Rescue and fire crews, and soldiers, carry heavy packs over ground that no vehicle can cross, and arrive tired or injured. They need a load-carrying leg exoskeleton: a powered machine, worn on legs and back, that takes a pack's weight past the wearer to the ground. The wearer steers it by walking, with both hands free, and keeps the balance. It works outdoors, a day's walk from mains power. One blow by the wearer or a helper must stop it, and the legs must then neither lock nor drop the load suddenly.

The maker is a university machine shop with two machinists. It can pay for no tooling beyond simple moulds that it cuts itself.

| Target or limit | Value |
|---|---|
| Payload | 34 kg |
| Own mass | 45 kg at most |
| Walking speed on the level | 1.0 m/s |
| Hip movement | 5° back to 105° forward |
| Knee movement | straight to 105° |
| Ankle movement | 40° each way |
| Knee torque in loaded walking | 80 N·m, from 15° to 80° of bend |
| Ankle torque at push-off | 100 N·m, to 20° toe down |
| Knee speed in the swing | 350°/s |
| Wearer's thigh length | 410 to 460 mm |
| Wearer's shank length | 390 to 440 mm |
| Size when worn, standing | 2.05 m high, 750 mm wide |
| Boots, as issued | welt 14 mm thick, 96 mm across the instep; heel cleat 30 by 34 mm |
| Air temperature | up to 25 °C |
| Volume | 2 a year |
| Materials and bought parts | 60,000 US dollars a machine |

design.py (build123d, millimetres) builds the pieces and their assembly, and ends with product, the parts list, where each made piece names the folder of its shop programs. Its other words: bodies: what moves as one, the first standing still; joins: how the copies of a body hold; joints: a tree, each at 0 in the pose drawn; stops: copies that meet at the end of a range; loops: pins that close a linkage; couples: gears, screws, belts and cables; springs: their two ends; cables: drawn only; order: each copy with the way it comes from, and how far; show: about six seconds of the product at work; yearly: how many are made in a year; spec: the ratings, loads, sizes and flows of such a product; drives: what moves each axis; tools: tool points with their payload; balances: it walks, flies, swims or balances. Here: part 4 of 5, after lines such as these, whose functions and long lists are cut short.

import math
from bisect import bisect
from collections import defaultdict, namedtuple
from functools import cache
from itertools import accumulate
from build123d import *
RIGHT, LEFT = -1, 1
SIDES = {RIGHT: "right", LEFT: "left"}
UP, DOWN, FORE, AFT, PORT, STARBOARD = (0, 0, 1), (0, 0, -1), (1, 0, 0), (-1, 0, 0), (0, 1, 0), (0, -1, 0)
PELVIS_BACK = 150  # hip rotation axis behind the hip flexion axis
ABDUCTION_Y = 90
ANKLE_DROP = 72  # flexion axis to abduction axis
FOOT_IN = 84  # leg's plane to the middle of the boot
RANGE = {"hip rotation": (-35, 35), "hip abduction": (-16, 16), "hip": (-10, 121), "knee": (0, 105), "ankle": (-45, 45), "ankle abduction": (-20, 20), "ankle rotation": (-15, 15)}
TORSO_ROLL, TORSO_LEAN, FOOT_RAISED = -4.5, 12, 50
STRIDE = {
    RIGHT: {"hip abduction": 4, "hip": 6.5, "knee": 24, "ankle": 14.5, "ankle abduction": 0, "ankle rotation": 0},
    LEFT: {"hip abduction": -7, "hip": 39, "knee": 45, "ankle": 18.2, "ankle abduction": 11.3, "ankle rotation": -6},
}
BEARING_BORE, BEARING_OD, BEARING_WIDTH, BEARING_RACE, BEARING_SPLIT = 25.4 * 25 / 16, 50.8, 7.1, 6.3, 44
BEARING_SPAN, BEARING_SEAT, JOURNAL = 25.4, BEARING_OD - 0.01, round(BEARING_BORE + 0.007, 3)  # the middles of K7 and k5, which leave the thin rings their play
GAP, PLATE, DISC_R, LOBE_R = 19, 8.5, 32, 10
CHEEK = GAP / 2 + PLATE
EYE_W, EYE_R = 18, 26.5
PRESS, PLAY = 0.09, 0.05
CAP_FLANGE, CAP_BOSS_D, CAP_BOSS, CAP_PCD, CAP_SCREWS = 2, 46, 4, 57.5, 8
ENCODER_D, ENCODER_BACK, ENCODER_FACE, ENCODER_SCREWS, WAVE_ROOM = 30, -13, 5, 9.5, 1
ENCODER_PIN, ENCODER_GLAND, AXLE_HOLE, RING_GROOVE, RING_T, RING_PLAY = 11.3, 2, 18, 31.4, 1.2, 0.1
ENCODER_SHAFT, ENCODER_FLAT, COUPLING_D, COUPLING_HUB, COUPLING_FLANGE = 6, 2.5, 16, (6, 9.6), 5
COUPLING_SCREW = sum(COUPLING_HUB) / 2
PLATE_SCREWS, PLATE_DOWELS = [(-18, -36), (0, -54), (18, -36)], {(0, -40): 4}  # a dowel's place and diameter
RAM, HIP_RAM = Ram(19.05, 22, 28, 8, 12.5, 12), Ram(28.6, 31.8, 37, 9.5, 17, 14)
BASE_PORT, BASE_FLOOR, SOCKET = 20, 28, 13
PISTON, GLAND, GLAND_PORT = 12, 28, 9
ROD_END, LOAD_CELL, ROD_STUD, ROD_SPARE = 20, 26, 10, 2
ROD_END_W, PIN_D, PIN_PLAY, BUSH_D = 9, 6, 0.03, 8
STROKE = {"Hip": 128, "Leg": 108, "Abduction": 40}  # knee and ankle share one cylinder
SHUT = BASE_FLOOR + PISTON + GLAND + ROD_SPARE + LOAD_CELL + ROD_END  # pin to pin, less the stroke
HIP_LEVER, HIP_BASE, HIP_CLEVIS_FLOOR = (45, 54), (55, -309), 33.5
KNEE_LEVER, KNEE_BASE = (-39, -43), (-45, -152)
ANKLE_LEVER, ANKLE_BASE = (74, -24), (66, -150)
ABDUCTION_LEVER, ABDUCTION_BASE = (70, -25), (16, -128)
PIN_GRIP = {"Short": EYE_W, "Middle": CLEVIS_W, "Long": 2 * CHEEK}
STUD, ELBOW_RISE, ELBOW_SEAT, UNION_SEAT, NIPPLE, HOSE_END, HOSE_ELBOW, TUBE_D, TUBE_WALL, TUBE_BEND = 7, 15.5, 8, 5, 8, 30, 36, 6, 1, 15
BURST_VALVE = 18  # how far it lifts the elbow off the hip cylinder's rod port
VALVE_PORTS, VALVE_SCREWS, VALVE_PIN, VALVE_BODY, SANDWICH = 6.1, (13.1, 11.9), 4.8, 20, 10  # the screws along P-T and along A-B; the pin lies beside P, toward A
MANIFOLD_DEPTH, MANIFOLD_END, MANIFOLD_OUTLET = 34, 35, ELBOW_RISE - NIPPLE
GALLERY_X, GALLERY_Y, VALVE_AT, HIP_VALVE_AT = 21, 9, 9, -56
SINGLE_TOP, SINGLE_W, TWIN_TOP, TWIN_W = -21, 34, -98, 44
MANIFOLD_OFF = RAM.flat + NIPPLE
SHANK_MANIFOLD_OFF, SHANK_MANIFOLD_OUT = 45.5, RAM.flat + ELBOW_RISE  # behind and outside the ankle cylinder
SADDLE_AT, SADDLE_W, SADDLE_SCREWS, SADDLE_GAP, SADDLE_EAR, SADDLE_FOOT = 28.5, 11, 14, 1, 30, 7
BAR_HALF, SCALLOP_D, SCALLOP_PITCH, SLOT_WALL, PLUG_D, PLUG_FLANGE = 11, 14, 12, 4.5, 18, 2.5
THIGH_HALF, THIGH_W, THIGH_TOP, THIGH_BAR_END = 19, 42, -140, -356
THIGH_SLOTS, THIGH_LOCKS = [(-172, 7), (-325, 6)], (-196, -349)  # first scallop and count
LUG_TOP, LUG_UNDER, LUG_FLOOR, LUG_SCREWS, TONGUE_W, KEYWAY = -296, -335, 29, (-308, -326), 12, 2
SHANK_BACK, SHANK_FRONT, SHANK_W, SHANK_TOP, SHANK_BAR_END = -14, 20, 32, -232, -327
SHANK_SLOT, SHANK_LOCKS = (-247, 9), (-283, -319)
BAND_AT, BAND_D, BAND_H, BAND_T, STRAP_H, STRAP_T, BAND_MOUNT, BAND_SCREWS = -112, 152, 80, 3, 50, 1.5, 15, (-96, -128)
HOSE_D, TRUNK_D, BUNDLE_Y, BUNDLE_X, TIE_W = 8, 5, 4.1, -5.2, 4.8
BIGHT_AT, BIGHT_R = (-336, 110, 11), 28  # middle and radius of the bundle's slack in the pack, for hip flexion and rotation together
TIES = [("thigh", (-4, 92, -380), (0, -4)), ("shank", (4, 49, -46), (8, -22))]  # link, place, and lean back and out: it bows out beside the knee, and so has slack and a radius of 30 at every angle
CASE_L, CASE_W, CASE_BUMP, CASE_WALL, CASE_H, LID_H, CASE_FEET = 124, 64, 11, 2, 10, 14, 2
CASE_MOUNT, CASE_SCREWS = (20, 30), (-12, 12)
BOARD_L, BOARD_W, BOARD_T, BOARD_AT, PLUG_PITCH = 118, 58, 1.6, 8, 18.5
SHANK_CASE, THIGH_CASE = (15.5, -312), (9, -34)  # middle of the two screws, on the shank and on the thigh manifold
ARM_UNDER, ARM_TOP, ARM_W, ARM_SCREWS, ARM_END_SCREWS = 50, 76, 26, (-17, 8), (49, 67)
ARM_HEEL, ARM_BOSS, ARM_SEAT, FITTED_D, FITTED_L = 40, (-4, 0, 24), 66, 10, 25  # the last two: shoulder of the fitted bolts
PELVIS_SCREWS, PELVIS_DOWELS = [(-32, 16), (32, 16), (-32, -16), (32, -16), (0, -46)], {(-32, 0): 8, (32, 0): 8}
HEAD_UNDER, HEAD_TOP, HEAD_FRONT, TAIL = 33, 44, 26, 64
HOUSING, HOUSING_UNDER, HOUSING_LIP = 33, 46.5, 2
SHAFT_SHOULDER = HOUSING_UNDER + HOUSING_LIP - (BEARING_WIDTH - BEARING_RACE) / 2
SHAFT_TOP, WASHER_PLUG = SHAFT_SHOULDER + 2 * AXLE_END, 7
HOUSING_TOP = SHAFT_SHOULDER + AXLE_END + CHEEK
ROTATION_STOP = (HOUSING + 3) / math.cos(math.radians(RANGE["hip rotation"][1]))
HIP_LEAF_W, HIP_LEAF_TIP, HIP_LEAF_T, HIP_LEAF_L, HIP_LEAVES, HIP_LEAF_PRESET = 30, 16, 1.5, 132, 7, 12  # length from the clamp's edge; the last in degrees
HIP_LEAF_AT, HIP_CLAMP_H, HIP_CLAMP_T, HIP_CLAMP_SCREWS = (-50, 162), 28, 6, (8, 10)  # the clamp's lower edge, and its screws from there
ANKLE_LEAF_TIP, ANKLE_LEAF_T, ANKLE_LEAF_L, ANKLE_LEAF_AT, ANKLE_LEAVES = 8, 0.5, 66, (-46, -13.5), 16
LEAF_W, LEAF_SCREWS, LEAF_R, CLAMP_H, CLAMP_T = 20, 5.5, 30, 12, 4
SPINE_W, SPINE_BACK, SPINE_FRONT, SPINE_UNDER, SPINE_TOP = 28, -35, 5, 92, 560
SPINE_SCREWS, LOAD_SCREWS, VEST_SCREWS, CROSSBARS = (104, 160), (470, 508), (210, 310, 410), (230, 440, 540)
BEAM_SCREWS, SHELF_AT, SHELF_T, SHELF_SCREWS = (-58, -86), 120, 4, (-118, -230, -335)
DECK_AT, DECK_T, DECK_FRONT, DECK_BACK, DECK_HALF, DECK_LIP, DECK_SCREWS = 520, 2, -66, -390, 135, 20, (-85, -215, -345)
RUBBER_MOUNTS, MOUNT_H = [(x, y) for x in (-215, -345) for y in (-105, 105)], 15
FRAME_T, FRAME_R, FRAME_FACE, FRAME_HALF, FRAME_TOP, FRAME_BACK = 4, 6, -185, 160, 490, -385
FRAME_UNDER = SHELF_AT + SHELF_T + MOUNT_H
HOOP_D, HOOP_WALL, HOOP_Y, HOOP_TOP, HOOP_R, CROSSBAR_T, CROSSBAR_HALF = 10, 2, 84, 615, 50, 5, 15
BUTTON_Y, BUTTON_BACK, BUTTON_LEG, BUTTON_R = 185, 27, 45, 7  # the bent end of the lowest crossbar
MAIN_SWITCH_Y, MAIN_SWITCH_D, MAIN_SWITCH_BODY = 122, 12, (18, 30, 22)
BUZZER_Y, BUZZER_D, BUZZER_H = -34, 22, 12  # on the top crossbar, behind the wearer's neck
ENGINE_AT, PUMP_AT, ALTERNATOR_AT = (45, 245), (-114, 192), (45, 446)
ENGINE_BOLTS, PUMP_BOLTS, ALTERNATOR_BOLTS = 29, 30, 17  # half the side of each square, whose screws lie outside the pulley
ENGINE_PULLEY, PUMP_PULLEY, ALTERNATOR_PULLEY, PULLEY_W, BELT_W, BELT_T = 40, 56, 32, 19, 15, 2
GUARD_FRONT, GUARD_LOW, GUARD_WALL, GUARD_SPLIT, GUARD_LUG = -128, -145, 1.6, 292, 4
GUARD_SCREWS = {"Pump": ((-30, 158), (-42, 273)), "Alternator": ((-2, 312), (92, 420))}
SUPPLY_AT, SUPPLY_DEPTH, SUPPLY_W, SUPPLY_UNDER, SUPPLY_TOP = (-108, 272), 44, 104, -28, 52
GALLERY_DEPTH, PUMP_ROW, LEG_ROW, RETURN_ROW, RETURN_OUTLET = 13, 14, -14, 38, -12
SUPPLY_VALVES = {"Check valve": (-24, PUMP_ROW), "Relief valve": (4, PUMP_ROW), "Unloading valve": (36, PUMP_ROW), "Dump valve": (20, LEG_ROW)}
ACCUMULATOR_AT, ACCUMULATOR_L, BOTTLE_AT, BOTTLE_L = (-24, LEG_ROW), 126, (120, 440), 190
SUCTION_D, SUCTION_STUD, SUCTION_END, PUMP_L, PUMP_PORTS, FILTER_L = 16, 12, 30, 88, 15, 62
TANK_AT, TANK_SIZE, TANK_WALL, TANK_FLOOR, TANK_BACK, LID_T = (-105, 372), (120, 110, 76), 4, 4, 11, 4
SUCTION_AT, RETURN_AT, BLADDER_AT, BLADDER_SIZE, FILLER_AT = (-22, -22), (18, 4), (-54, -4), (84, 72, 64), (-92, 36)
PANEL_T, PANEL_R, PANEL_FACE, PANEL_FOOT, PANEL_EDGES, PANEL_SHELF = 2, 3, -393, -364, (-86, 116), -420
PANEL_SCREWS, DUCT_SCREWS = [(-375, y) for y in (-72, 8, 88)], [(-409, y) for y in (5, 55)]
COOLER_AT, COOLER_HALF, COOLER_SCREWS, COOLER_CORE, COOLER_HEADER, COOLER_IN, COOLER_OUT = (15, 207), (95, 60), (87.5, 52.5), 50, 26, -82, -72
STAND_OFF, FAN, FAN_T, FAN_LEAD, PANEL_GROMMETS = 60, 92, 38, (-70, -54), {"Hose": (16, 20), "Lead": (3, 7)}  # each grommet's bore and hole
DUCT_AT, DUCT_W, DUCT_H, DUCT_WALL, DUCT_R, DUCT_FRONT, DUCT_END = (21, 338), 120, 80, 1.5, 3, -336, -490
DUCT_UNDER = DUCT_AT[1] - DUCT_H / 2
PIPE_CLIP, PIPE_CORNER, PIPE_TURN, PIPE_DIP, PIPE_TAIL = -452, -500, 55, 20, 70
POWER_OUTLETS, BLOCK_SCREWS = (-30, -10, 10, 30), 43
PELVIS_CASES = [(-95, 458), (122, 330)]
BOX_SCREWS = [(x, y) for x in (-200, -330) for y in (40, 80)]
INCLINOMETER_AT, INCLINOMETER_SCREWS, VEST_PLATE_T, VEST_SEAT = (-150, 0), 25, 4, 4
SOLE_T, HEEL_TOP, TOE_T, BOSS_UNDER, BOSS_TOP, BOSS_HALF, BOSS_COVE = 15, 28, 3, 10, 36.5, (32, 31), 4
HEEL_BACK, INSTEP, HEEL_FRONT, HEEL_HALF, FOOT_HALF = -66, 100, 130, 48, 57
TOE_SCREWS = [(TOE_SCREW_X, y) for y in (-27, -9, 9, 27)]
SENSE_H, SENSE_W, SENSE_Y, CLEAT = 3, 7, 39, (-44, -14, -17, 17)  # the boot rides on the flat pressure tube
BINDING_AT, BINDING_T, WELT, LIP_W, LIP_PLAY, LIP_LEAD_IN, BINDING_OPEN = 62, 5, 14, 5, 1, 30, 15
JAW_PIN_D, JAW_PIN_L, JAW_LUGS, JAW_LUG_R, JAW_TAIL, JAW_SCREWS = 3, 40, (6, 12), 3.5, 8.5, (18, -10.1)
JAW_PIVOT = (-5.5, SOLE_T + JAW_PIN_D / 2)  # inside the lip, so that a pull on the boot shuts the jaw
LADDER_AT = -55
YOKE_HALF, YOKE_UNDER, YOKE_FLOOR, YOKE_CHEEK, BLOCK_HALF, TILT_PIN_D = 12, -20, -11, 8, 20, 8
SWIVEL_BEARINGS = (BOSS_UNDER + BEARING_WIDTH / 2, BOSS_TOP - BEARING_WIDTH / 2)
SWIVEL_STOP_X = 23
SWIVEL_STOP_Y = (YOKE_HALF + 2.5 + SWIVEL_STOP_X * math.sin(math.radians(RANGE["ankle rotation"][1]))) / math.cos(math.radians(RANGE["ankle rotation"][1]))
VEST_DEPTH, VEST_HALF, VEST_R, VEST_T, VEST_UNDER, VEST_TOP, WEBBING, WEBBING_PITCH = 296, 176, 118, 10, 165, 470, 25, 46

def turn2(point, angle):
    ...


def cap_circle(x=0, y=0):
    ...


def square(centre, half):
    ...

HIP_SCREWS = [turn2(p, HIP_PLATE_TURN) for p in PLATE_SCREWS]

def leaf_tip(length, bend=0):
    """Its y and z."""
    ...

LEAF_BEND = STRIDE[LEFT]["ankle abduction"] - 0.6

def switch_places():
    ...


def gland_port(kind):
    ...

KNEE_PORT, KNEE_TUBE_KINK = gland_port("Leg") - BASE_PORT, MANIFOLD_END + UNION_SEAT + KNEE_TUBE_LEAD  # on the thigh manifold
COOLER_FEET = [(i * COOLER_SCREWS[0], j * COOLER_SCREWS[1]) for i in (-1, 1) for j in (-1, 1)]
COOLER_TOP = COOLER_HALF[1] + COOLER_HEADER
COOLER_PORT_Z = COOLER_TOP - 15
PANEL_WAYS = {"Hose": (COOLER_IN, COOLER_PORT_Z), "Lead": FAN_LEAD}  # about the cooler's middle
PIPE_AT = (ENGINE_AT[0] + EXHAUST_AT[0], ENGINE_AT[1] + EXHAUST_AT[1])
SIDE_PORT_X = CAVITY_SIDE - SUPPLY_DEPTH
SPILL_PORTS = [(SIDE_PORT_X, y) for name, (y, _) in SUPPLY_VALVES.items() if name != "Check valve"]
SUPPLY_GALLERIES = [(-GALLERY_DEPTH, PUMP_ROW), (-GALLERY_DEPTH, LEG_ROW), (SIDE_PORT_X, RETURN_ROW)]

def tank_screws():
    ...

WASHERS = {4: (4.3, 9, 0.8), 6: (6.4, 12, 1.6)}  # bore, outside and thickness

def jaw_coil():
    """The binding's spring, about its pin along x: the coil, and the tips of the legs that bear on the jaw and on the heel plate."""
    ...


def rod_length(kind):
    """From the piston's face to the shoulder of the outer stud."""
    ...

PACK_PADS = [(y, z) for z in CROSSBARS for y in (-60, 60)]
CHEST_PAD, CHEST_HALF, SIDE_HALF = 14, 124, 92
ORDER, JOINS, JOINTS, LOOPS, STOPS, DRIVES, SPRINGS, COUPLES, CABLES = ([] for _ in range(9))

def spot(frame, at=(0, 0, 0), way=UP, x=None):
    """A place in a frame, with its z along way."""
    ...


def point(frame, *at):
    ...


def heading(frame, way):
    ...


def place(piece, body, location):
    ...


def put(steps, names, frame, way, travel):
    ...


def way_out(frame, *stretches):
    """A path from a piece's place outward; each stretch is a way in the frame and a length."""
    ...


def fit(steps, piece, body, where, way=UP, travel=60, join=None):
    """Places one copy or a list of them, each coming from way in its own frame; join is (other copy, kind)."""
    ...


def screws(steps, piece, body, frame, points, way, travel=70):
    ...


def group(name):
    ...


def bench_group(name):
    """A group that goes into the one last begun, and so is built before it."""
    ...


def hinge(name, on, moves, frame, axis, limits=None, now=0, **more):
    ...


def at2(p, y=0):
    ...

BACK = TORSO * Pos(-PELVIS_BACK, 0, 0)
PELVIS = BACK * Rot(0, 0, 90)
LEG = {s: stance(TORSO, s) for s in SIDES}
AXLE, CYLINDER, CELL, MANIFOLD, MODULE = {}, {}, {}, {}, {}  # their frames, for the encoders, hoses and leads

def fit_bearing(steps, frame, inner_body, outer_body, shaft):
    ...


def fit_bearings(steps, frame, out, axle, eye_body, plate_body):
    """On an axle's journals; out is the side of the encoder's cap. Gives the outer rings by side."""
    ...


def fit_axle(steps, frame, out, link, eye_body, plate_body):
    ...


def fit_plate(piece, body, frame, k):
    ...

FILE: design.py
def screw_plates(body, frame, points, dowels, block):
    for p, d in dowels.items():
        fit(ORDER, f"Dowel {d}x36", body, spot(frame, at2(p, -CHEEK), PORT), join=(block, "press"))
    for k in (-1, 1):
        screws(ORDER, "Sunk screw M5x16", body, frame, [at2(p, k * CHEEK) for p in points], (0, k, 0))


def fit_cap(piece, body, frame):
    fit(ORDER, piece, body, frame)
    screws(ORDER, "Button screw M2.5x8", body, frame, [(*p, CAP_FLANGE) for p in cap_circle()], UP, 30)


def close_joint(frame, out, eye_body, plate_body):
    """Encoder, ring and both caps; the outer cap turns the encoder's shaft through a bellows."""
    outer, inner = (spot(frame, way=(0, k, 0), x=FORE) for k in (out, -out))
    fit(ORDER, "Wave washer", eye_body, outer * Pos(0, 0, ENCODER_BACK - WAVE_ROOM), travel=50)
    steps = group(name := f"encoder between {eye_body} and {plate_body}")
    put(steps, [place("Encoder", eye_body, AXLE[eye_body, plate_body]), place("Encoder shaft", plate_body, outer)], outer, UP, 60)
    fit(steps, "Encoder coupling", plate_body, outer, travel=20)
    screws(steps, "Set screw M2.5x5", plate_body, outer, [(0, ENCODER_FLAT + 5, COUPLING_SCREW)], PORT, 20)
    put(ORDER, [f"@{name}"], outer, UP, 60)
    fit(ORDER, "Retaining ring", eye_body, outer * Pos(0, 0, ENCODER_FACE), travel=40)
    fit_cap("Outer cap", plate_body, outer * Pos(0, 0, CHEEK))
    screws(ORDER, "Button screw M2.5x8", plate_body, outer, [(k * ENCODER_SCREWS, 0, CHEEK + CAP_BOSS) for k in (-1, 1)], UP, 30)
    fit_cap("Inner cap", plate_body, inner * Pos(0, 0, CHEEK))
    fit(ORDER, "Grommet", plate_body, inner * Pos(0, 0, CHEEK), travel=15)


def fit_flexion(s, joint, eye, eye_body, plates, block, body, frame, pattern, sense):
    """One of the leg's three flexion joints, from the eye of the upper link to the block of the lower."""
    rings = fit_bearings(ORDER, LEG[s]["hip"], s, eye, eye_body, body) if joint == "hip" else fit_axle(ORDER, frame, s, eye, eye_body, body)
    JOINS.append([rings[-s], plate := fit_plate(plates, body, frame, -s), "press"])
    link = fit(ORDER, block, body, frame, (0, s, 0), 80)
    if joint == "hip":
        fit(ORDER, "Shear pin", body, [spot(frame, at2(p), (0, s, 0)) for p in HIP_SCREWS], join=(link, "press"))
    JOINS.append([rings[s], fit_plate(plates, body, frame, s), "press"])
    screw_plates(body, frame, *pattern, link)
    close_joint(frame, s, eye_body, body)
    hinge(f"{SIDES[s]} {joint}", eye_body, body, frame, (0, sense, 0), RANGE[joint], STRIDE[s][joint])
    if joint != "ankle":  # whose piston is its stop
        STOPS.extend({"joint": f"{SIDES[s]} {joint}", "at": limit, "between": [link if joint == "hip" else plate, eye]} for limit in JOINTS[-1]["range"])
    return link


def fit_sleeve(piece, body, frame, locks, sides):
    sleeve = fit(ORDER, piece, body, frame, FORE, 110)
    for k in sides:
        seats = [spot(frame, (0, k * (GAP / 2 + SLOT_WALL), z), (0, k, 0)) for z in locks]
        fit(ORDER, "Lock plug", body, seats, travel=30)
        fit(ORDER, f"Sunk screw M5x{16 if len(sides) > 1 else 25}", body, [seat * Pos(0, 0, PLUG_FLANGE) for seat in seats], travel=40)
    return sleeve


def fit_pin(length, body, frame, at, nut_side, spacers):
    half = PIN_GRIP[length] / 2
    for k in (-1, 1) * spacers:
        fit(ORDER, "Pin spacer", body, spot(frame, at2(at, k * (ROD_END_W + PLAY) / 2), (0, k, 0), Vector(*at2(at)).normalized()), FORE, 40)
    fit(ORDER, f"{length} pin", body, spot(frame, at2(at, -nut_side * half), (0, -nut_side, 0)), travel=70)
    fit(ORDER, "Lock nut M5", body, spot(frame, at2(at, nut_side * half), (0, nut_side, 0)), travel=30)


def fit_cylinder(joint, kind, base_piece, on, frame, base, moves, lever_frame, lever, port_side, rating):
    """It takes its load cell and rod end on the bench. Its frame has z along the rod, and its ports on +y or +x."""

    def sized(piece):
        return f"Hip {piece.lower()}" if kind == "Hip" else piece

    foot, tip = Vector(point(frame, *at2(base))), Vector(point(lever_frame, *at2(lever)))
    axis, length = (tip - foot).normalized(), (tip - foot).length
    at = CYLINDER[joint] = Plane(foot, x_dir=Vector(heading(frame, (0, port_side, 0))).cross(axis), z_dir=axis).location
    shell, ram, steps = f"{joint} cylinder", f"{joint} rod", group(f"{joint} cylinder")
    mouth, face = BASE_FLOOR + STROKE[kind] + PISTON, length - ROD_END - LOAD_CELL - rod_length(kind)
    end, tube = place(base_piece, shell, at), place(f"{kind} barrel", shell, at * Pos(0, 0, BASE_FLOOR))
    gland = place(sized("Cylinder gland"), shell, at * Pos(0, 0, mouth) * Rot(0, 0, -90 * (base_piece == "Knee cylinder base")))
    head, bar = (place(piece, ram, at * Pos(0, 0, face)) for piece in (sized("Piston"), f"{kind} rod"))
    seals = [("Barrel seal", shell, BASE_FLOOR + 10.5), ("Barrel seal", shell, mouth - 10.5), ("Rod seal", shell, mouth + GLAND - 5), ("Piston seal", ram, face - PISTON / 2)]
    put(steps, [end, tube, gland, head, bar, *(place(sized(piece), body, at * Pos(0, 0, z)) for piece, body, z in seals)], at, UP, 60)
    fit(steps, "Eye bush", shell, spot(at, (0, 9, 0), PORT), join=(end, "press"))
    fit(steps, "Load cell", ram, at * Pos(0, 0, length - ROD_END - LOAD_CELL))
    CELL[joint] = at * Pos(0, 0, length - ROD_END - LOAD_CELL / 2)
    fit(steps, "Rod end", ram, at * Pos(0, 0, length))
    shut = SHUT + STROKE[kind] - length
    hinge(f"{joint} cylinder swing", on, shell, at, PORT, (-15, 15))
    JOINTS.append({"name": f"{joint} stroke", "type": "slide", "on": shell, "moves": ram, "at": point(at, 0, 0, face), "axis": heading(at, UP), "range": [round(shut, 2), round(shut + STROKE[kind], 2)]})
    LOOPS.append({"between": [ram, moves], "at": list(tip), "axis": heading(at, PORT)})
    STOPS.extend({"joint": f"{joint} stroke", "at": round(shut + k * STROKE[kind], 2), "between": [head, cap]} for k, cap in enumerate((end, gland)))
    DRIVES.append({"joint": joint, "by": [tube, head], **dict(zip(("rated", "peak", "speed"), rating))})
    return at, shell


def lay_in(name, cylinder, frame, away):
    """A cylinder goes sideways into both its clevises, from away."""
    put(ORDER, [f"@{name}"], cylinder, FORE if Vector(heading(cylinder, FORE)).dot(Vector(heading(frame, away))) > 0 else AFT, 90)


def fit_valve(steps, body, manifold_at, z):
    """All valves face the same way, with their pressure port over the supply gallery."""
    seat = spot(manifold_at, (MANIFOLD_DEPTH, 0, z), FORE, UP)
    fit(steps, "Sandwich valve", body, seat)
    fit(steps, "Servo valve", body, seat * Pos(0, 0, SANDWICH))
    screws(steps, "Cap screw M3x35", body, seat, [(i * VALVE_SCREWS[1], j * VALVE_SCREWS[0], SANDWICH + VALVE_BODY) for i in (-1, 1) for j in (-1, 1)], UP)


def fit_hose_ends(steps, body, manifold_at, z, way):
    fit(steps, "Hose end", body, [spot(manifold_at, (GALLERY_X, k * GALLERY_Y, z), way, PORT) for k in (-1, 1)])


def fit_valve_set(joint, piece, body, at, top):
    """A manifold that stands on a nipple in one of the cylinder's ports, with a tube to the other."""
    steps, MANIFOLD[joint] = group(f"{joint} valves"), at
    fit(steps, piece, body, at)
    fit(steps, "Nipple", body, spot(at, way=AFT), travel=30)
    union = fit(steps, "Tube union", body, spot(at, (MANIFOLD_OUTLET, 0, MANIFOLD_END), UP, PORT), travel=30)
    if piece == "Thigh manifold":
        fit_hose_ends(steps, body, at, MANIFOLD_END, UP)
        pipe = fit(steps, "Knee tube", body, at, travel=30, join=(union, "crimp"))
        fit(steps, "Tube union", body, spot(at, (-NIPPLE, 0, KNEE_PORT), FORE, DOWN), DOWN, 30, (pipe, "crimp"))
    else:
        pipe = fit(steps, "Abduction tube", body, at * Pos(MANIFOLD_OUTLET, 0, MANIFOLD_END + UNION_SEAT), travel=30, join=(union, "crimp"))
        fit(steps, "Tube elbow", body, spot(at, (-NIPPLE, 0, gland_port("Abduction") - BASE_PORT), FORE, DOWN), AFT, 30, (pipe, "crimp"))
    fit_hose_ends(steps, body, at, top, DOWN)
    fit_valve(steps, body, at, VALVE_AT)
    return steps


def clamp_valves(steps, joint):
    """Two screws draw cap, barrel and saddle on to the manifold; the gap between cap and saddle stays open."""
    body, at = f"{joint} cylinder", MANIFOLD[joint]
    fit(steps, "Barrel saddle", body, at, FORE, 30)
    put(steps, [f"@{joint} valves"], at, FORE, 90)
    fit(steps, "Barrel cap", body, at, AFT, 30)
    screws(steps, "Cap screw M3x35", body, at, [(-SADDLE_EAR, k * SADDLE_SCREWS, SADDLE_AT) for k in (-1, 1)], AFT, 45)


def fit_module(name, steps, body, at):
    """An I/O module on two screws of one line of its feet."""
    MODULE[name] = body, at
    case = fit(steps, "Module case", body, at)
    screws(steps, "Button screw M3x6", body, at, [(k * CASE_MOUNT[1], CASE_MOUNT[0], CASE_FEET) for k in (-1, 1)], UP, 30)
    fit(steps, "Insert M3x6", body, [at * Pos(x, 0, BOARD_AT) for x in CASE_SCREWS], travel=20, join=(case, "press"))
    fit(steps, "Module board", body, at * Pos(0, 0, BOARD_AT), travel=30)
    fit(steps, "Module lid", body, at, travel=40)
    screws(steps, "Button screw M3x20", body, at, [(x, 0, CASE_H + LID_H - 1) for x in CASE_SCREWS], UP, 40)


def fit_leaves(steps, pieces, body, frame, thickness, screw, pressed_by, tip):
    """A stack of leaves under one clamp; the tail of the body pressed_by bears on them at tip."""
    for k, piece in enumerate(pieces):
        name = fit(steps, piece, body, seat := frame * Pos(0, k * thickness, 0), PORT, 30)
        SPRINGS.append({"copy": name, "from": [body, point(seat, 0, thickness / 2, -CLAMP_H / 2)], "to": [pressed_by, point(frame, 0, tip[0] + (min(k, 7) + 0.5) * thickness, tip[1])]})  # the outer leaves are pushed through the inner ones
    fit(steps, "Leaf clamp", body, frame * Pos(0, len(pieces) * thickness, 0), PORT, 30)
    screws(steps, f"Cap screw M3x{screw}", body, frame, [(k * LEAF_SCREWS, len(pieces) * thickness + CLAMP_T, 0) for k in (-1, 1)], PORT, 30)
    return name


def fit_hip_leaves(steps, k):
    """The stack on side k of the pack beam. Gives its first leaf."""
    seat, stack = spot(BACK, at2(HIP_LEAF_AT, k * SPINE_W / 2), UP, (k, 0, 0)), HIP_CLAMP_T + HIP_LEAVES * HIP_LEAF_T
    fit(steps, "Hip leaf clamp", "torso", seat, PORT, 30)
    places = [seat * Pos(0, HIP_CLAMP_T + n * HIP_LEAF_T, 0) for n in range(HIP_LEAVES)]
    names = [fit(steps, "Hip leaf", "torso", at, PORT, 30) for at in places]
    for name, at in zip(names, places):
        SPRINGS.append({"copy": name, "from": ["torso", point(at, 0, HIP_LEAF_T / 2, HIP_CLAMP_H)], "to": ["pelvis", point(at, 0, HIP_LEAF_T / 2 - HIP_CLAMP_T, HEAD_TOP - HIP_LEAF_AT[1])]})
    fit(steps, "Hip leaf clamp", "torso", seat * Pos(0, stack, 0), PORT, 30)
    screws(steps, "Cap screw M4x30", "torso", seat, [(j * HIP_CLAMP_SCREWS[0], stack + HIP_CLAMP_T, HIP_CLAMP_SCREWS[1]) for j in (-1, 1)], PORT, 40)
    return names[0]


def fit_pelvis():
    block = fit(ORDER, "Pelvis block", "pelvis", PELVIS)
    fore_plate, rings = fit_plate("Pelvis plate", "pelvis", PELVIS, -1), []
    for s, word in SIDES.items():
        frame, hip, steps = LEG[s]["bracket"], f"{word} hip", group(f"{word} bracket")
        rings.append(pair := fit_bearings(steps, frame, -s, fit(steps, f"{word.title()} sizing bracket", hip, frame), hip, "pelvis"))
        put(ORDER, [f"@{word} bracket"], BACK, AFT, 70)
        JOINS.append([pair[-s], fore_plate, "press"])
        hinge(f"{word} hip abduction", "pelvis", hip, frame, STARBOARD, RANGE["hip abduction"], STRIDE[s]["hip abduction"])
    aft_plate = fit_plate("Pelvis plate", "pelvis", PELVIS, 1)
    JOINS.extend([pair[s], aft_plate, "press"] for s, pair in zip(SIDES, rings))
    screw_plates("pelvis", PELVIS, PELVIS_SCREWS, PELVIS_DOWELS, block)
    for s, word in SIDES.items():
        joint, square_on = f"{word} hip abduction", BACK * Rot(0, 0, s * 90)
        close_joint(PELVIS * Pos(s * ABDUCTION_Y, 0, 0), -1, f"{word} hip", "pelvis")
        at, shell = fit_cylinder(joint, "Abduction", "Cylinder base", "pelvis", square_on, ABDUCTION_BASE, f"{word} hip", LEG[s]["bracket"], ABDUCTION_LEVER, s, (95, 118, 60))
        lay_in(shell, at, square_on, DOWN)
        fit_pin("Long", "pelvis", square_on, ABDUCTION_BASE, -s, 0)
        fit_pin("Short", f"{word} hip", LEG[s]["bracket"], ABDUCTION_LEVER, -s, 0)
        fit_valve_set(joint, "Valve manifold", shell, spot(at, (0, MANIFOLD_OFF, gland_port("Abduction")), DOWN, PORT), SINGLE_TOP)
        clamp_valves(ORDER, joint)
    return block

def fit_hip_rotation(block):
    pins = fit(ORDER, "Pelvis stop", "pelvis", [PELVIS * Pos(s * ROTATION_STOP, 0, HEAD_UNDER + 3.5) for s in SIDES], join=(block, "press"))
    fit(ORDER, "Dowel 4x12", "pelvis", BACK * Pos(15, 0, HEAD_TOP - 6), join=(block, "press"))
    shaft = fit(ORDER, "Hip shaft", "pelvis", BACK)
    foot = fit(ORDER, "Spine foot", "torso", BACK)
    for k in range(2):
        JOINS.append([fit_bearing(ORDER, BACK * Pos(0, 0, SHAFT_SHOULDER + BEARING_WIDTH / 2 + k * BEARING_SPAN), "pelvis", "torso", shaft), foot, "press"])
        if not k:
            fit(ORDER, "Inner spacer", "pelvis", BACK * Pos(0, 0, SHAFT_SHOULDER + BEARING_WIDTH))
            fit(ORDER, "Outer spacer", "torso", BACK * Pos(0, 0, HOUSING_UNDER + HOUSING_LIP + BEARING_RACE))
    fit(ORDER, "Shaft washer", "pelvis", BACK * Pos(0, 0, SHAFT_TOP))
    fit(ORDER, "Sunk screw M10x55", "pelvis", BACK * Pos(0, 0, SHAFT_TOP + 1.2), travel=80)
    fit_cap("Inner cap", "torso", BACK * Pos(0, 0, HOUSING_TOP))
    hinge("hip rotation", "torso", "pelvis", BACK, UP, RANGE["hip rotation"], after={f"{word} knee": FOOT_RAISED for word in SIDES.values()})
    STOPS.extend({"joint": "hip rotation", "at": limit, "between": [pins[0], foot]} for limit in RANGE["hip rotation"])
    return JOINTS[-1]


def fit_side_arm(s):
    body, frame = f"{SIDES[s]} hip", LEG[s]["hip"]
    arm = fit(ORDER, "Side arm", body, frame, FORE)
    screws(ORDER, "Fitted bolt", body, frame, [(-PELVIS_BACK - EYE_W / 2, 0, z) for z in ARM_END_SCREWS], AFT)
    fit(ORDER, "Dowel 4x16", body, spot(frame, (sum(ARM_SCREWS) / 2, 0, ARM_UNDER + 8), DOWN), join=(arm, "press"))
    eye = fit(ORDER, f"{SIDES[s].title()} hip eye", body, frame, DOWN)
    screws(ORDER, "Cap screw M8x30", body, frame, [(x, 0, ARM_SEAT) for x in ARM_SCREWS], UP)
    return eye


def fit_binding(steps, name, foot, plate, frame):
    """Jaw, spring and pin go in together from below, held open, and two screws' heads keep the pin in its bed."""
    pivot, bench = frame * Pos(0, *JAW_PIVOT), bench_group(name)
    jaw = fit(bench, "Binding", name, frame)
    spring = fit(bench, "Jaw spring", foot, pivot, DOWN, 20)
    fit(bench, f"Dowel {JAW_PIN_D}x{JAW_PIN_L}", foot, spot(pivot, (-JAW_PIN_L / 2, 0, 0), FORE), travel=50)
    opened = {"at": point(pivot, 0, 0, 0), "axis": heading(pivot, AFT), "angle": BINDING_OPEN}
    steps.append({"put": [f"@{name}"], "turn": opened, "path": way_out(frame, (DOWN, 10), (PORT, 30))})
    screws(steps, "Button screw M4x8", foot, frame, [(j * JAW_SCREWS[0], JAW_SCREWS[1], SOLE_T) for j in (-1, 1)], DOWN, 30)
    _, on_jaw, on_plate = jaw_coil()
    SPRINGS.append({"copy": spring, "from": [foot, point(pivot, *on_plate)], "to": [name, point(pivot, *on_jaw)]})
    hinge(name, foot, name, pivot, AFT, (0, BINDING_OPEN), holds_by=[spring, jaw])
    STOPS.extend({"joint": name, "at": limit, "between": [jaw, plate]} for limit in JOINTS[-1]["range"])


def fit_foot(s, block):
    word, yoke_at, floor = SIDES[s], LEG[s]["yoke"], LEG[s]["foot"]
    ankle, tilting, foot, boot_at = f"{word} ankle", f"{word} yoke", f"{word} foot", floor * Pos(0, -s * FOOT_IN, 0)
    for k in (-1, 1):
        fit(ORDER, "Tilt bush", ankle, spot(LEG[s]["ankle"], (k * BLOCK_HALF, 0, -ANKLE_DROP), (k, 0, 0)), travel=25, join=(block, "press"))
    yoke = fit(ORDER, "Ankle yoke", tilting, yoke_at, DOWN, 50)
    outside = BLOCK_HALF + 1.1 + YOKE_CHEEK
    fit(ORDER, "Tilt pin", tilting, spot(yoke_at, (outside, 0, 0), FORE, PORT), travel=90)
    fit(ORDER, "Lock nut M6", tilting, spot(yoke_at, (-outside, 0, 0), AFT, PORT), travel=40)
    for k in (-1, 1):
        bend = LEAF_BEND * (k * s * STRIDE[s]["ankle abduction"] > 0)
        seat = spot(yoke_at, at2(ANKLE_LEAF_AT, k * GAP / 2), UP, (k, 0, 0))
        spring = fit_leaves(ORDER, ["Loaded ankle leaf" if bend else "Ankle leaf"] * ANKLE_LEAVES, tilting, seat, ANKLE_LEAF_T, 20, ankle, leaf_tip(ANKLE_LEAF_L, bend))
    hinge(f"{word} ankle abduction", ankle, tilting, yoke_at, (s, 0, 0), RANGE["ankle abduction"], STRIDE[s]["ankle abduction"], holds_by=[spring, block], after={f"{word} knee": FOOT_RAISED})
    STOPS.extend({"joint": f"{word} ankle abduction", "at": limit, "between": [block, yoke]} for limit in JOINTS[-1]["range"])
    upper = fit_bearing(ORDER, spot(floor, (0, 0, SWIVEL_BEARINGS[1]), DOWN), tilting, foot, yoke)
    steps = group(f"{word} heel")
    plate = fit(steps, f"{word.title()} heel", foot, boot_at)
    pins = fit(steps, "Swivel stop", foot, [floor * Pos(SWIVEL_STOP_X, k * SWIVEL_STOP_Y, BOSS_TOP - 9) for k in (-1, 1)], join=(plate, "press"))
    hinge(f"{word} ankle rotation", tilting, foot, floor, (0, 0, s), RANGE["ankle rotation"], STRIDE[s]["ankle rotation"], holds_by="load", after={f"{word} knee": FOOT_RAISED})
    STOPS.extend({"joint": f"{word} ankle rotation", "at": limit, "between": [pin, yoke]} for limit, pin in zip(JOINTS[-1]["range"], pins[::-s]))
    toe = fit(steps, "Toe plate", foot, boot_at)
    for piece in ("Cloth washer", "Button screw M4x10"):
        screws(steps, piece, foot, boot_at, [(*p, HEEL_TOP + 1) for p in TOE_SCREWS], UP)
    fit(steps, "Pressure tube", foot, boot_at * Pos(0, 0, HEEL_TOP), join=(plate, "glue"))
    fit(steps, "Accelerometers", foot, spot(floor, (0, s * BOSS_HALF[1], (BOSS_UNDER + BOSS_TOP) / 2), (0, s, 0), FORE), join=(plate, "glue"))
    fit(steps, "Boot", foot, boot_at * Pos(0, 0, SENSE_H), travel=120)
    for k, where in ((-s, "inner"), (s, "outer")):
        fit_binding(steps, f"{word} {where} binding", foot, plate, spot(boot_at, (BINDING_AT, k * HEEL_HALF, 0), UP, (k, 0, 0)))
    put(ORDER, [f"@{word} heel"], floor, DOWN, 150)
    lower = fit_bearing(ORDER, spot(floor, (0, 0, SWIVEL_BEARINGS[0]), DOWN), tilting, foot, yoke)
    JOINS.extend([race, plate, "press"] for race in (upper, lower))
    fit(ORDER, "Swivel washer", tilting, floor * Pos(0, 0, BOSS_UNDER), DOWN, 30)
    screws(ORDER, "Button screw M6x12", tilting, floor, [(0, 0, BOSS_UNDER - 1.5)], DOWN)
    fit(ORDER, "Heel pad", foot, floor, DOWN, 40, (plate, "glue"))
    steps = group(f"{word} sole")
    sole = fit(steps, "Sole", foot, boot_at)
    for seat in switch_places():
        fit(steps, "Foot switch", foot, boot_at * seat, travel=30, join=(sole, "glue"))
    fit(steps, "Switch ladder", foot, boot_at * Pos(LADDER_AT, 0, SOLE_T - 5), travel=30, join=(sole, "glue"))
    put(ORDER, [f"@{word} sole"], floor, DOWN, 60)
    JOINS.extend(([sole, plate, "glue"], [sole, toe, "snap"]))


def fit_leg(s):
    word, at = SIDES[s], LEG[s]
    hip, thigh, shank, ankle = (f"{word} {link}" for link in ("hip", "thigh", "shank", "ankle"))
    fit_flexion(s, "hip", fit_side_arm(s), hip, "Hip plate", "Thigh bar", thigh, at["thigh"], (HIP_SCREWS, {}), -1)
    sleeve = fit_sleeve("Thigh sleeve", thigh, at["thigh"], THIGH_LOCKS, (-1, 1))
    fit(ORDER, "Hip lug", thigh, at["thigh"], FORE, 30)
    screws(ORDER, "Cap screw M6x30", thigh, at["thigh"], [(LUG_FLOOR, 0, z) for z in LUG_SCREWS], FORE)
    fit(ORDER, "Accelerometers", thigh, spot(at["thigh"], (THIGH_HALF - 4, 0, -435), FORE, UP), join=(sleeve, "glue"))
    fit_flexion(s, "knee", sleeve, thigh, "Knee plate", "Shank bar", shank, at["shank"], (PLATE_SCREWS, PLATE_DOWELS), 1)
    sleeve = fit_sleeve("Shank sleeve", shank, at["shank"], SHANK_LOCKS, (-s,))  # locked from the inner side, where no module covers the screws
    fit(ORDER, "Accelerometers", shank, spot(at["shank"], (SHANK_FRONT, 0, -330), FORE, UP), join=(sleeve, "glue"))
    block = fit_flexion(s, "ankle", sleeve, shank, "Ankle plate", "Ankle block", ankle, at["ankle"], (PLATE_SCREWS, PLATE_DOWELS), -1)

    cylinder, shell = fit_cylinder(f"{word} hip", "Hip", "Hip cylinder base", thigh, at["thigh"], HIP_BASE, hip, at["hip"], HIP_LEVER, s, (150, 276, 190))
    lay_in(shell, cylinder, at["thigh"], FORE)
    fit_pin("Middle", thigh, at["thigh"], HIP_BASE, s, 0)
    fit_pin("Short", hip, at["hip"], HIP_LEVER, s, 0)
    fit(ORDER, "Burst valve", shell, spot(cylinder, (0, HIP_RAM.flat, gland_port("Hip")), PORT, UP), travel=30)
    fit(ORDER, "Hose elbow", shell, [spot(cylinder, (0, HIP_RAM.flat + rise, z), PORT, UP) for z, rise in ((BASE_PORT, 0), (gland_port("Hip"), BURST_VALVE))])

    cylinder, shell = fit_cylinder(f"{word} knee", "Leg", "Knee cylinder base", thigh, at["thigh"], KNEE_BASE, shank, at["shank"], KNEE_LEVER, 1, (90, 114, 400))
    twin = cylinder * Pos(MANIFOLD_OFF, 0, BASE_PORT)
    steps = fit_valve_set(f"{word} knee", "Thigh manifold", shell, twin, TWIN_TOP)
    fit_valve(steps, shell, twin, HIP_VALVE_AT)
    fit(steps, "Hose elbow", shell, [spot(twin, (0, 0, HIP_VALVE_AT + k * VALVE_AT), AFT, (0, s, 0)) for k in (-1, 1)])
    for k, name in ((s, "hip"), (-s, "knee")):
        fit_module(f"{word} {name}", steps, shell, spot(twin, (THIGH_CASE[0] + CASE_MOUNT[0], k * TWIN_W / 2, THIGH_CASE[1]), (0, k, 0), (0, 0, -k)))
    steps = group(f"{word} knee actuator")
    put(steps, [f"@{shell}"], cylinder, UP, 60)
    clamp_valves(steps, f"{word} knee")
    lay_in(f"{word} knee actuator", cylinder, at["thigh"], AFT)
    fit_pin("Long", thigh, at["thigh"], KNEE_BASE, s, 0)
    fit_pin("Long", shank, at["shank"], KNEE_LEVER, s, 1)

    cylinder, shell = fit_cylinder(f"{word} ankle", "Leg", "Cylinder base", shank, at["shank"], ANKLE_BASE, ankle, at["ankle"], ANKLE_LEVER, s, (113, 150, 250))
    aft, line = (s, 0, 0), SHANK_MANIFOLD_OUT
    single = MANIFOLD[f"{word} ankle"] = spot(cylinder, (s * SHANK_MANIFOLD_OFF, line, BASE_PORT), UP, aft)
    cap_at, steps = single * Pos(MANIFOLD_OFF - SHANK_MANIFOLD_OFF, -s * line, 0), group(f"{word} ankle actuator")
    put(steps, [f"@{shell}"], cylinder, UP, 60)
    fit(steps, "Ankle saddle", shell, spot(single, (0, 0, (1 - s) * SADDLE_AT), (0, 0, s), FORE), FORE, 30)
    fit(steps, "Barrel cap", shell, cap_at, AFT, 30)
    screws(steps, "Cap screw M3x16", shell, cap_at, [(-SADDLE_EAR, -s * SADDLE_SCREWS, SADDLE_AT)], AFT, 45)
    lay_in(f"{word} ankle actuator", cylinder, at["shank"], FORE)
    fit_pin("Middle", shank, at["shank"], ANKLE_BASE, s, 0)
    fit_pin("Long", ankle, at["ankle"], ANKLE_LEVER, s, 1)
    upper, lower = fit(ORDER, "Tube elbow", shell, [spot(cylinder, (0, RAM.flat, BASE_PORT), PORT, aft), spot(cylinder, (0, RAM.flat, gland_port("Leg")), PORT, DOWN)])
    short = fit(ORDER, "Ankle tube", shell, spot(cylinder, (s * ELBOW_SEAT, line, BASE_PORT), aft), travel=30, join=(upper, "crimp"))
    bent = place("Bent tube", shell, spot(cylinder, (0, line, BASE_PORT + MANIFOLD_END + ELBOW_RISE), UP, aft))
    ORDER.append({"put": [bent], "path": way_out(cylinder, (DOWN, 12), (PORT, 40))})
    JOINS.append([bent, lower, "crimp"])
    steps = group(f"{word} ankle valves")
    fit(steps, "Valve manifold", shell, single)
    fit(steps, "Tube union", shell, spot(single, way=AFT, x=UP), travel=30, join=(short, "crimp"))
    fit(steps, "Tube elbow", shell, spot(single, (MANIFOLD_OUTLET, 0, MANIFOLD_END), UP, AFT), travel=30, join=(bent, "crimp"))
    fit_hose_ends(steps, shell, single, SINGLE_TOP, DOWN)
    fit_valve(steps, shell, single, VALVE_AT)
    put(ORDER, [f"@{word} ankle valves"], single, FORE, 90)
    screws(ORDER, "Cap screw M3x60", shell, cap_at, [(-SADDLE_EAR, s * SADDLE_SCREWS, SADDLE_AT)], AFT, 80)
    screws(ORDER, "Cap screw M3x12", shell, single, [(-SADDLE_FOOT, s * SADDLE_SCREWS, SADDLE_AT)], AFT, 80)
    fit_module(f"{word} ankle", ORDER, shank, spot(at["shank"], (SHANK_CASE[0] - CASE_MOUNT[0], s * SHANK_W / 2, SHANK_CASE[1]), (0, s, 0), (0, 0, s)))

    fit_foot(s, block)
    inward = spot(at["shank"], (0, -s * GAP / 2, BAND_AT), UP, (-s, 0, 0))
    centre = inward * Pos(0, BAND_MOUNT + STRAP_T + BAND_D / 2, 0)
    steps = group(f"{word} band")
    pad = fit(steps, "Shank band", shank, centre)
    strap = fit(steps, "Band strap", shank, centre, travel=90, join=(pad, "sew"))
    fit(steps, "Band tab", shank, centre, PORT, 30, (strap, "sew"))  # sewn at one end; the other hooks on and off
    fit(steps, "Band keeper", shank, centre * Rot(0, 0, s * 48), PORT, 30, (strap, "sew"))
    fit(ORDER, "Band mount", shank, inward, PORT, 30)
    put(ORDER, [f"@{word} band"], inward, PORT, 30)
    for piece in ("Cloth washer", "Button screw M4x30"):
        screws(ORDER, piece, shank, inward, [(0, BAND_MOUNT + STRAP_T + BAND_T + 1, z - BAND_AT) for z in BAND_SCREWS], PORT, 40)
    fit(ORDER, "Band pad", shank, centre, PORT, 30, (pad, "glue"))


def tie_frames(s):
    return [(f"{SIDES[s]} {link}", LEG[s][link] * Pos(x, s * y, z) * Rot(0, back, 0) * Rot(s * out, 0, 0)) for link, (x, y, z), (back, out) in TIES]


def fit_shaft_unit(steps, unit, at, bolts, d, length, bore, reach):
    """Engine, pump or alternator on the back of the upright, and its pulley in front."""
    seat, turning = BACK * Pos(FRAME_FACE, *at), f"{unit.lower()} shaft"
    names = [place(unit, "torso", seat), place(f"{unit} shaft", turning, seat)]
    names += [place(part, "torso", seat) for part in ("Engine shroud", "Engine starter", "Fuel tank", "Engine governor") if unit == "Engine"]
    put(steps, names, seat, AFT, 200)
    for piece, x in ((f"Washer M{d}", FRAME_T), (f"Cap screw M{d}x{length}", FRAME_T + WASHERS[d][2])):
        screws(steps, piece, "torso", seat, [(x, *p) for p in square((0, 0), bolts)], FORE)
    hub = spot(seat, (FRAME_T + 2 + reach, 0, 0), FORE, UP)
    wheel = fit(steps, f"{unit} pulley", turning, hub)
    fit(steps, "Set screw M5x8", turning, spot(hub, (bore / 2 + 7, 0, 4.5), FORE), travel=20)
    hinge(unit.lower(), "torso", turning, seat, FORE)
    return names, wheel


def fit_supply(steps):
    """Manifold and reservoir are fitted out on the bench, and each is screwed to the upright."""
    supply, tank, half = BACK * Pos(FRAME_FACE, *SUPPLY_AT), BACK * Pos(FRAME_FACE, *TANK_AT), SUPPLY_W / 2
    bench = bench_group("supply block")
    fit(bench, "Supply manifold", "torso", supply)
    screws(bench, "Port plug", "torso", supply, [(x, -half, z) for x, z in SUPPLY_GALLERIES], STARBOARD)
    fit(bench, "Temperature switch", "torso", spot(supply, (SIDE_PORT_X, half, RETURN_ROW), PORT))
    screws(bench, "Port plug", "torso", supply, [(SIDE_PORT_X, ACCUMULATOR_AT[0], SUPPLY_UNDER)], DOWN)
    screws(bench, "Port plug", "torso", supply, [(*p, SUPPLY_TOP) for p in SPILL_PORTS], UP)
    fit(bench, "Delivery elbow", "torso", spot(supply, (-GALLERY_DEPTH, half, PUMP_ROW), PORT, AFT))
    fit(bench, "Pressure switch", "torso", spot(supply, (-GALLERY_DEPTH, half, LEG_ROW), PORT))
    fit(bench, "Suction end", "torso", spot(supply, (-SUPPLY_DEPTH, RETURN_OUTLET, RETURN_ROW), AFT))
    for unit, at in (*SUPPLY_VALVES.items(), ("Accumulator", ACCUMULATOR_AT)):
        fit(bench, unit, "torso", spot(supply, (-SUPPLY_DEPTH, *at), AFT))
    fit(bench, "Hose elbow", "torso", spot(supply, (-SUPPLY_DEPTH - ACCUMULATOR_L, *ACCUMULATOR_AT), AFT, UP))

    seat = tank * Pos(0, 0, TANK_SIZE[2] / 2)
    bench, lid = bench_group("reservoir lid"), seat * Pos(0, 0, 0.85)
    fit(bench, "Reservoir lid", "torso", lid)
    fit(bench, "Breather bladder", "torso", lid * Pos(*BLADDER_AT, 0), DOWN)
    fit(bench, "Filler cap", "torso", lid * Pos(*FILLER_AT, LID_T))
    bench = bench_group("reservoir")
    fit(bench, "Reservoir", "torso", tank)
    screws(bench, "Suction end", "torso", tank, [(-TANK_SIZE[0], *p) for p in (SUCTION_AT, RETURN_AT)], AFT)
    fit(bench, "Reservoir gasket", "torso", seat)
    put(bench, ["@reservoir lid"], lid, UP, 70)
    screws(bench, "Cap screw M4x12", "torso", lid, [(*p, LID_T) for p in tank_screws()], UP)
    for name, frame in (("supply block", supply), ("reservoir", tank)):
        put(steps, [f"@{name}"], BACK, STARBOARD, 160)
        screws(steps, "Cap screw M5x10", "torso", frame, [(FRAME_T, k * BLOCK_SCREWS, 0) for k in (-1, 1)], FORE)
    screws(steps, "Hose end", "torso", supply, [(0, y, z) for y in POWER_OUTLETS for z in (LEG_ROW, RETURN_ROW)], FORE)
    bottle = spot(BACK, (FRAME_FACE, *BOTTLE_AT), AFT, STARBOARD)
    fit(steps, "Gas bottle", "torso", bottle, travel=100)
    screws(steps, "Cap screw M8x16", "torso", bottle, [(0, 0, -FRAME_T)], DOWN)
    fit(steps, "Hose elbow", "torso", bottle * Pos(0, 0, BOTTLE_L))


def fit_cooling(steps):
    """Oil cooler and hot-air duct, on the rear panel."""
    bench, panel = bench_group("cooler"), BACK * Pos(PANEL_FACE, *COOLER_AT)
    cooler = panel * Pos(-STAND_OFF, 0, 0)
    fit(bench, "Oil cooler", "torso", cooler)
    screws(bench, "Cooler post", "torso", cooler, [(0, *p) for p in COOLER_FEET], FORE)
    fit(bench, "Suction end", "torso", spot(cooler, (0, COOLER_IN, COOLER_PORT_Z), FORE))
    fit(bench, "Suction end", "torso", spot(cooler, (-COOLER_CORE / 2, COOLER_OUT, COOLER_TOP), UP))
    bench = bench_group("cooling")
    fit(bench, "Rear panel", "torso", BACK)
    for what, at in PANEL_WAYS.items():
        fit(bench, f"{what} grommet", "torso", spot(panel, (0, *at), FORE), travel=15)
    fit(bench, "Air duct", "torso", BACK)
    screws(bench, "Button screw M4x12", "torso", BACK, [(*p, DUCT_UNDER - PANEL_T) for p in DUCT_SCREWS], DOWN)
    screws(bench, "Lock nut M4", "torso", BACK, [(*p, DUCT_UNDER + DUCT_WALL) for p in DUCT_SCREWS], UP, 20)
    put(bench, ["@cooler"], BACK, AFT, 120)
    screws(bench, "Button screw M4x10", "torso", panel, [(PANEL_T, *p) for p in COOLER_FEET], FORE)
    put(steps, ["@cooling"], BACK, AFT, 120)
    screws(steps, "Button screw M5x16", "torso", BACK, [(*p, FRAME_UNDER - PANEL_T) for p in PANEL_SCREWS], DOWN)
    screws(steps, "Lock nut M5", "torso", BACK, [(*p, FRAME_UNDER + FRAME_T) for p in PANEL_SCREWS], UP, 15)


def fit_back_frame(steps):
    """Spine, bars and hoop, with the pack's front and the load deck inside it. Gives the cloth."""
    bench = bench_group("load deck")
    fit(bench, "Load beam", "torso", BACK)
    fit(bench, "Load deck", "torso", BACK)
    screws(bench, "Button screw M5x10", "torso", BACK, [(x, 0, DECK_AT + DECK_T) for x in DECK_SCREWS], UP)
    bench, behind = bench_group("spine"), SPINE_BACK - CROSSBAR_T
    fit(bench, "Spine", "torso", BACK)
    bars = [spot(BACK, (behind, 0, z), FORE, PORT) for z in CROSSBARS]
    fit(bench, "Button bar", "torso", bars[0], DOWN)
    top_bar = fit(bench, "Crossbar", "torso", bars[1:], DOWN)[-1]
    fit(bench, "Buzzer", "torso", spot(BACK, (SPINE_BACK, BUZZER_Y, CROSSBARS[-1]), FORE, PORT), travel=30, join=(top_bar, "glue"))
    screws(bench, "Cap screw M5x16", "torso", BACK, [(behind, y, z) for z in CROSSBARS for y in (-7, 7)], AFT)
    fit(bench, "Pack hoop", "torso", BACK * Pos(behind - HOOP_D / 2, 0, 0), AFT)
    corners = [(k * HOOP_Y, z) for z in CROSSBARS[1:] for k in (-1, 1)]
    screws(bench, "Button screw M4x20", "torso", BACK, [(SPINE_BACK, *p) for p in corners], FORE)
    screws(bench, "Lock nut M4", "torso", BACK, [(behind - HOOP_D, *p) for p in corners], AFT)
    button = spot(BACK, (behind - BUTTON_BACK, BUTTON_Y, CROSSBARS[0]), PORT, UP)
    fit(bench, "Stop button", "torso", button)
    fit(bench, "Button nut", "torso", button * Pos(0, 0, -CROSSBAR_T - 4), DOWN)
    switch = spot(BACK, (behind, MAIN_SWITCH_Y, CROSSBARS[0]), FORE, UP)
    fit(bench, "Main switch", "torso", switch, DOWN)
    fit(bench, "Switch nut", "torso", switch * Pos(0, 0, CROSSBAR_T), travel=40)
    cloth = fit(bench, "Pack front", "torso", BACK, AFT, 100)
    screws(bench, "Button screw M5x12", "torso", BACK, [(SPINE_BACK, *p) for p in PACK_PADS], FORE)
    put(bench, ["@load deck"], BACK, AFT, 360)
    screws(bench, "Cap screw M6x40", "torso", BACK, [(SPINE_FRONT - 10, 0, z) for z in LOAD_SCREWS], FORE)
    put(steps, ["@spine"], BACK, FORE, 400)
    screws(steps, "Cap screw M6x40", "torso", BACK, [(SPINE_FRONT - 10, 0, z) for z in SPINE_SCREWS], FORE)
    return cloth


def fit_pack():
    """The power unit on its shelf, and the pack round it."""
    steps = group("pack")
    fit(steps, "Pack beam", "torso", BACK)
    shelf, top = bench_group("shelf"), SHELF_AT + SHELF_T
    fit(shelf, "Shelf", "torso", BACK * Pos(0, 0, SHELF_AT))
    fit(shelf, "Rubber mount", "torso", [BACK * Pos(*p, top) for p in RUBBER_MOUNTS])
    screws(shelf, "Button screw M6x10", "torso", BACK, [(*p, SHELF_AT) for p in RUBBER_MOUNTS], DOWN)
    fit(shelf, "Inclinometer", "torso", BACK * Pos(*INCLINOMETER_AT, top))
    screws(shelf, "Button screw M4x10", "torso", BACK, [(INCLINOMETER_AT[0], k * INCLINOMETER_SCREWS, SHELF_AT) for k in (-1, 1)], DOWN)
    for s, box in ((LEFT, "Computer"), (RIGHT, "Battery unit")):
        fit(shelf, box, "torso", BACK * Pos(0, 0, SHELF_AT), DOWN)
        screws(shelf, "Button screw M4x10", "torso", BACK, [(x, s * y, top) for x, y in BOX_SCREWS], UP)
    put(steps, ["@shelf"], BACK, UP, 150)
    screws(steps, "Button screw M5x12", "torso", BACK, [(x, 0, top) for x in SHELF_SCREWS], UP)
    fit(steps, "Engine frame", "torso", BACK)
    screws(steps, "Button screw M6x10", "torso", BACK, [(*p, FRAME_UNDER + FRAME_T) for p in RUBBER_MOUNTS], UP)

    engine, driver = fit_shaft_unit(steps, "Engine", ENGINE_AT, ENGINE_BOLTS, 6, 16, 12, 0)
    DRIVES.append({"joint": "engine", "by": engine[:2], "rated": 4.1, "peak": 4.5, "speed": 42000})
    for k, (unit, at, *sizes) in enumerate((("Pump", PUMP_AT, PUMP_BOLTS, 6, 16, 10), ("Alternator", ALTERNATOR_AT, ALTERNATOR_BOLTS, 4, 12, 8))):
        _, wheel = fit_shaft_unit(steps, unit, at, *sizes, k * PULLEY_W)
        band = place(f"{unit} belt", "torso", BACK * Pos(FRAME_FACE + FRAME_T + 11 + (k + 0.5) * PULLEY_W, *ENGINE_AT))
        steps.append({"put": [band], "in_place": "wound"})
        COUPLES.append({"follows": unit.lower(), "drive": "engine", "between": [wheel, driver], "belt": band})
    ports = BACK * Pos(FRAME_FACE - PUMP_L, *PUMP_AT)
    fit(steps, "Suction end", "torso", spot(ports, (0, -PUMP_PORTS, 0), AFT))
    fit(steps, "Oil filter", "torso", spot(ports, (0, PUMP_PORTS, 0), AFT))
    fit(steps, "Delivery elbow", "torso", spot(ports, (-FILTER_L, PUMP_PORTS, 0), AFT, UP))
    fit_supply(steps)
    fit_cooling(steps)
    for unit, points in GUARD_SCREWS.items():
        steps.append({"put": [place(f"{unit} guard", "torso", BACK)], "path": way_out(BACK, (FORE, 58), (STARBOARD, 260))})
        screws(steps, "Button screw M4x8", "torso", BACK, [(FRAME_FACE + FRAME_T + GUARD_LUG, *p) for p in points], FORE)
    for word, at, along in zip(SIDES.values(), PELVIS_CASES, (PORT, UP)):
        fit_module(f"{word} hip abduction", steps, "torso", spot(BACK, (FRAME_FACE + FRAME_T, *at), FORE, along))

    aft = fit(steps, "Pack back", "torso", BACK, AFT, 320, (fit_back_frame(steps), "sew"))  # a zip: the back comes off for fuelling and service
    bench = bench_group("tail pipe")
    pipe = fit(bench, "Tail pipe", "torso", BACK)
    fit(bench, "Pipe clip", "torso", BACK * Pos(PIPE_CLIP, *PIPE_AT), FORE, 160, (pipe, "clamp"))
    put(steps, ["@tail pipe"], BACK, AFT, 230)
    screws(steps, "Button screw M5x8", "torso", BACK, [(PIPE_CLIP, DUCT_AT[0] - DUCT_W / 2, PIPE_AT[1])], STARBOARD, 30)
    put(ORDER, ["@pack"], BACK, UP, 200)
    screws(ORDER, "Cap screw M8x40", "torso", BACK, [(x, 0, HOUSING_UNDER + 9) for x in BEAM_SCREWS], DOWN)
    leaves = [fit_hip_leaves(ORDER, k) for k in (-1, 1)]
    for s, word in SIDES.items():  # pouches and bag are strapped to sewn loops
        fit(ORDER, f"{word.title()} flap pouch", "torso", BACK, (0, s, 0), 150, (aft, "sew"))
        fit(ORDER, f"{word.title()} strap pouch", "torso", BACK, (0, s, 0), 150, (aft, "sew"))
    fit(ORDER, "Rear pouch", "torso", BACK, AFT, 120, (aft, "sew"))
    fit(ORDER, "Top bag", "torso", BACK, UP, 150, (aft, "sew"))
    return leaves

def fit_harness():
    fit(ORDER, "Waist belt", "pelvis", BACK * Pos(HEAD_FRONT, 0, 0), DOWN, 90)
    for piece in ("Cloth washer", "Button screw M4x16"):
        screws(ORDER, piece, "pelvis", BACK, [(HEAD_FRONT + 11, k * 30, (HEAD_UNDER + HEAD_TOP) / 2) for k in (-1, 1)], FORE)
    fit(ORDER, "Vest plate", "torso", spot(BACK, (SPINE_FRONT, 0, 0), FORE, PORT))
    chest, steps = BACK * Pos(SPINE_FRONT + VEST_PLATE_T + VEST_DEPTH / 2, 0, 0), group("vest")
    fit(steps, "Vest", "torso", chest)
    rows = [VEST_UNDER - 8 + k * WEBBING_PITCH for k in range(7)]
    fit(steps, "Chest webbing", "torso", [chest * Pos(0, 0, z) for z in rows[:5]], FORE)
    fit(steps, "Collar webbing", "torso", [chest * Pos(0, 0, z) for z in rows[5:]], FORE)
    for angle in (0, 180):
        fit(steps, "Side webbing", "torso", [chest * Pos(0, 0, z + 18) * Rot(0, 0, angle) for z in rows[:4]], PORT, 80)
    fit(steps, "Chest snap", "torso", [spot(chest, (VEST_DEPTH / 2 + CHEST_PAD + 2, y, z + WEBBING / 2), FORE) for y, z in zip((-34, -2, 30), rows[4:])])
    put(ORDER, ["@vest"], BACK, FORE, 100)
    for piece in ("Vest washer", "Button screw M6x20"):
        screws(ORDER, piece, "torso", BACK, [(SPINE_FRONT + VEST_PLATE_T + VEST_SEAT + 1.6, 0, z) for z in VEST_SCREWS], FORE)


PELVIS_BLOCK = fit_pelvis()
HIP_ROTATION = fit_hip_rotation(PELVIS_BLOCK)
for leg_side in SIDES:
    fit_leg(leg_side)
HIP_ROTATION["holds_by"] = [fit_pack()[0], PELVIS_BLOCK]
ORDER.append({"put": [place("Cable tie", *tie) for s in SIDES for tie in tie_frames(s)], "in_place": "tied"})
fit_harness()


# ---------------------------------------------------------------- hoses and leads

HOSE, TRUNK, LEAD = (HOSE_D, "black rubber"), (TRUNK_D, "black rubber"), (3, "black rubber")
WIDE_HOSE, PUMP_HOSE, RIBBON = (16, "black rubber"), (11, "black rubber"), (1, "black rubber")
WHITE_TRUNK, WHITE_LEAD = (TRUNK_D, "white plastic"), (4, "white plastic")


def run(kind, first, *rest):
    """Stops are (body, frame, point); an end also gives the way that it faces, and so may a stop between."""
    stops = [first, *rest]
    points = [Vector(point(frame, *at)) for _, frame, at, *_ in stops]
    through = []
    for k, (body, frame, _, *way) in enumerate(stops):
        if way:
            along = Vector(heading(frame, way[0])) * (-1 if k == len(rest) else 1)
        else:
            along = ((points[k + 1] - points[k]).normalized() + (points[k] - points[k - 1]).normalized()).normalized()
        through.append([body, [round(v, 2) for v in points[k]], [round(v, 3) for v in along]])
    CABLES.append({"d": kind[0], "finish": kind[1], "through": through})


def via(body, frame, *points):
    return [(body, frame, p) for p in points]


def plug(module, end, row, shift=0):
    """At one end of an I/O module: row 0 takes the ring, -1 valve and load cell, 1 encoder and other sensors."""
    body, frame = MODULE[module]
    return body, frame, (end * (BOARD_L / 2 - 1), row * PLUG_PITCH + shift, BOARD_AT + BOARD_T + 3.5), (end, 0, 0)


def box_socket(y, down=26):
    return "torso", BACK, (-184, y, SHELF_AT - down), FORE


def valve_outlet(joint, z=VALVE_AT):
    return f"{joint} cylinder", MANIFOLD[joint], (MANIFOLD_DEPTH + SANDWICH + VALVE_BODY + 9, 0, z + 22), UP


def cell_outlet(joint, way):
    return f"{joint} rod", CELL[joint], tuple(7 * v for v in way), way


def encoder_outlet(body, frame, inward):
    return [(body, frame, (0, inward * (CHEEK + CAP_BOSS + 1), 0), (0, -inward, 0)), (body, frame, (0, inward * (ENCODER_GLAND - ENCODER_BACK), 0), (0, inward, 0))]


def gallery_end(joint, k, z, way):
    return f"{joint} cylinder", MANIFOLD[joint], (GALLERY_X, k * GALLERY_Y, z + way * HOSE_END), (0, 0, way)


def from_outlet(s, k, outlet, y):
    """Supply (k = -1) or return, from its outlet over the belt guard and down past the shelf on side s."""
    start, height, lane = SUPPLY_AT[0] + POWER_OUTLETS[outlet], SUPPLY_AT[1] + (LEG_ROW if k < 0 else RETURN_ROW), -110 + 5 * k
    if s == RIGHT:
        down = [(lane - 3, start + 4, height - 40), (lane - 4, -y - 10, 170), (lane - 16, -y - 6, 118)]
    else:
        down = [(lane - 2, start + 22, height - 30), (lane + 4, y - 75, height - 92 + (outlet - 2) * 22 - 10 * (k > 0)), (lane - 10, y - 6, 132)]
    return [("torso", BACK, (FRAME_FACE + HOSE_END, start, height), FORE), *via("torso", BACK, *down)]


def slack_loop(s, inward, outward):
    """Back under the shelf, round and out through the pack's floor, and forward to the hip, which draws on the bight; a lane lies so far inward and outward of the bend."""

    def lane(*points):
        return via("torso", BACK, *((x, s * (y - inward), z) for x, y, z in points))

    (back, y, height), radius = BIGHT_AT, BIGHT_R + outward
    bight = [("torso", BACK, (back + x, s * (y - inward), height + z), (-z, 0, x)) for x, z in (turn2((0, radius), angle) for angle in range(0, 181, 45))]
    way_back = lane((-298 - outward, 116, -27 - outward), (-262 - outward, 134, -54 - outward), (-205, 158, -62 - outward))
    return lane((-215, 104, 16 + outward)) + bight + way_back + via(f"{SIDES[s]} hip", LEG[s]["hip"], (-250, s * (-42 - inward), -58 - outward), (-160, s * (4 - inward), -24 - outward))


def through_ties(s, x, y):
    """Past the knee, at one place in the bundle, which runs straight through each tie."""
    return [(body, frame, (x, s * y, k * TIE_W / 2), DOWN) for body, frame in tie_frames(s) for k in (1, -1)]
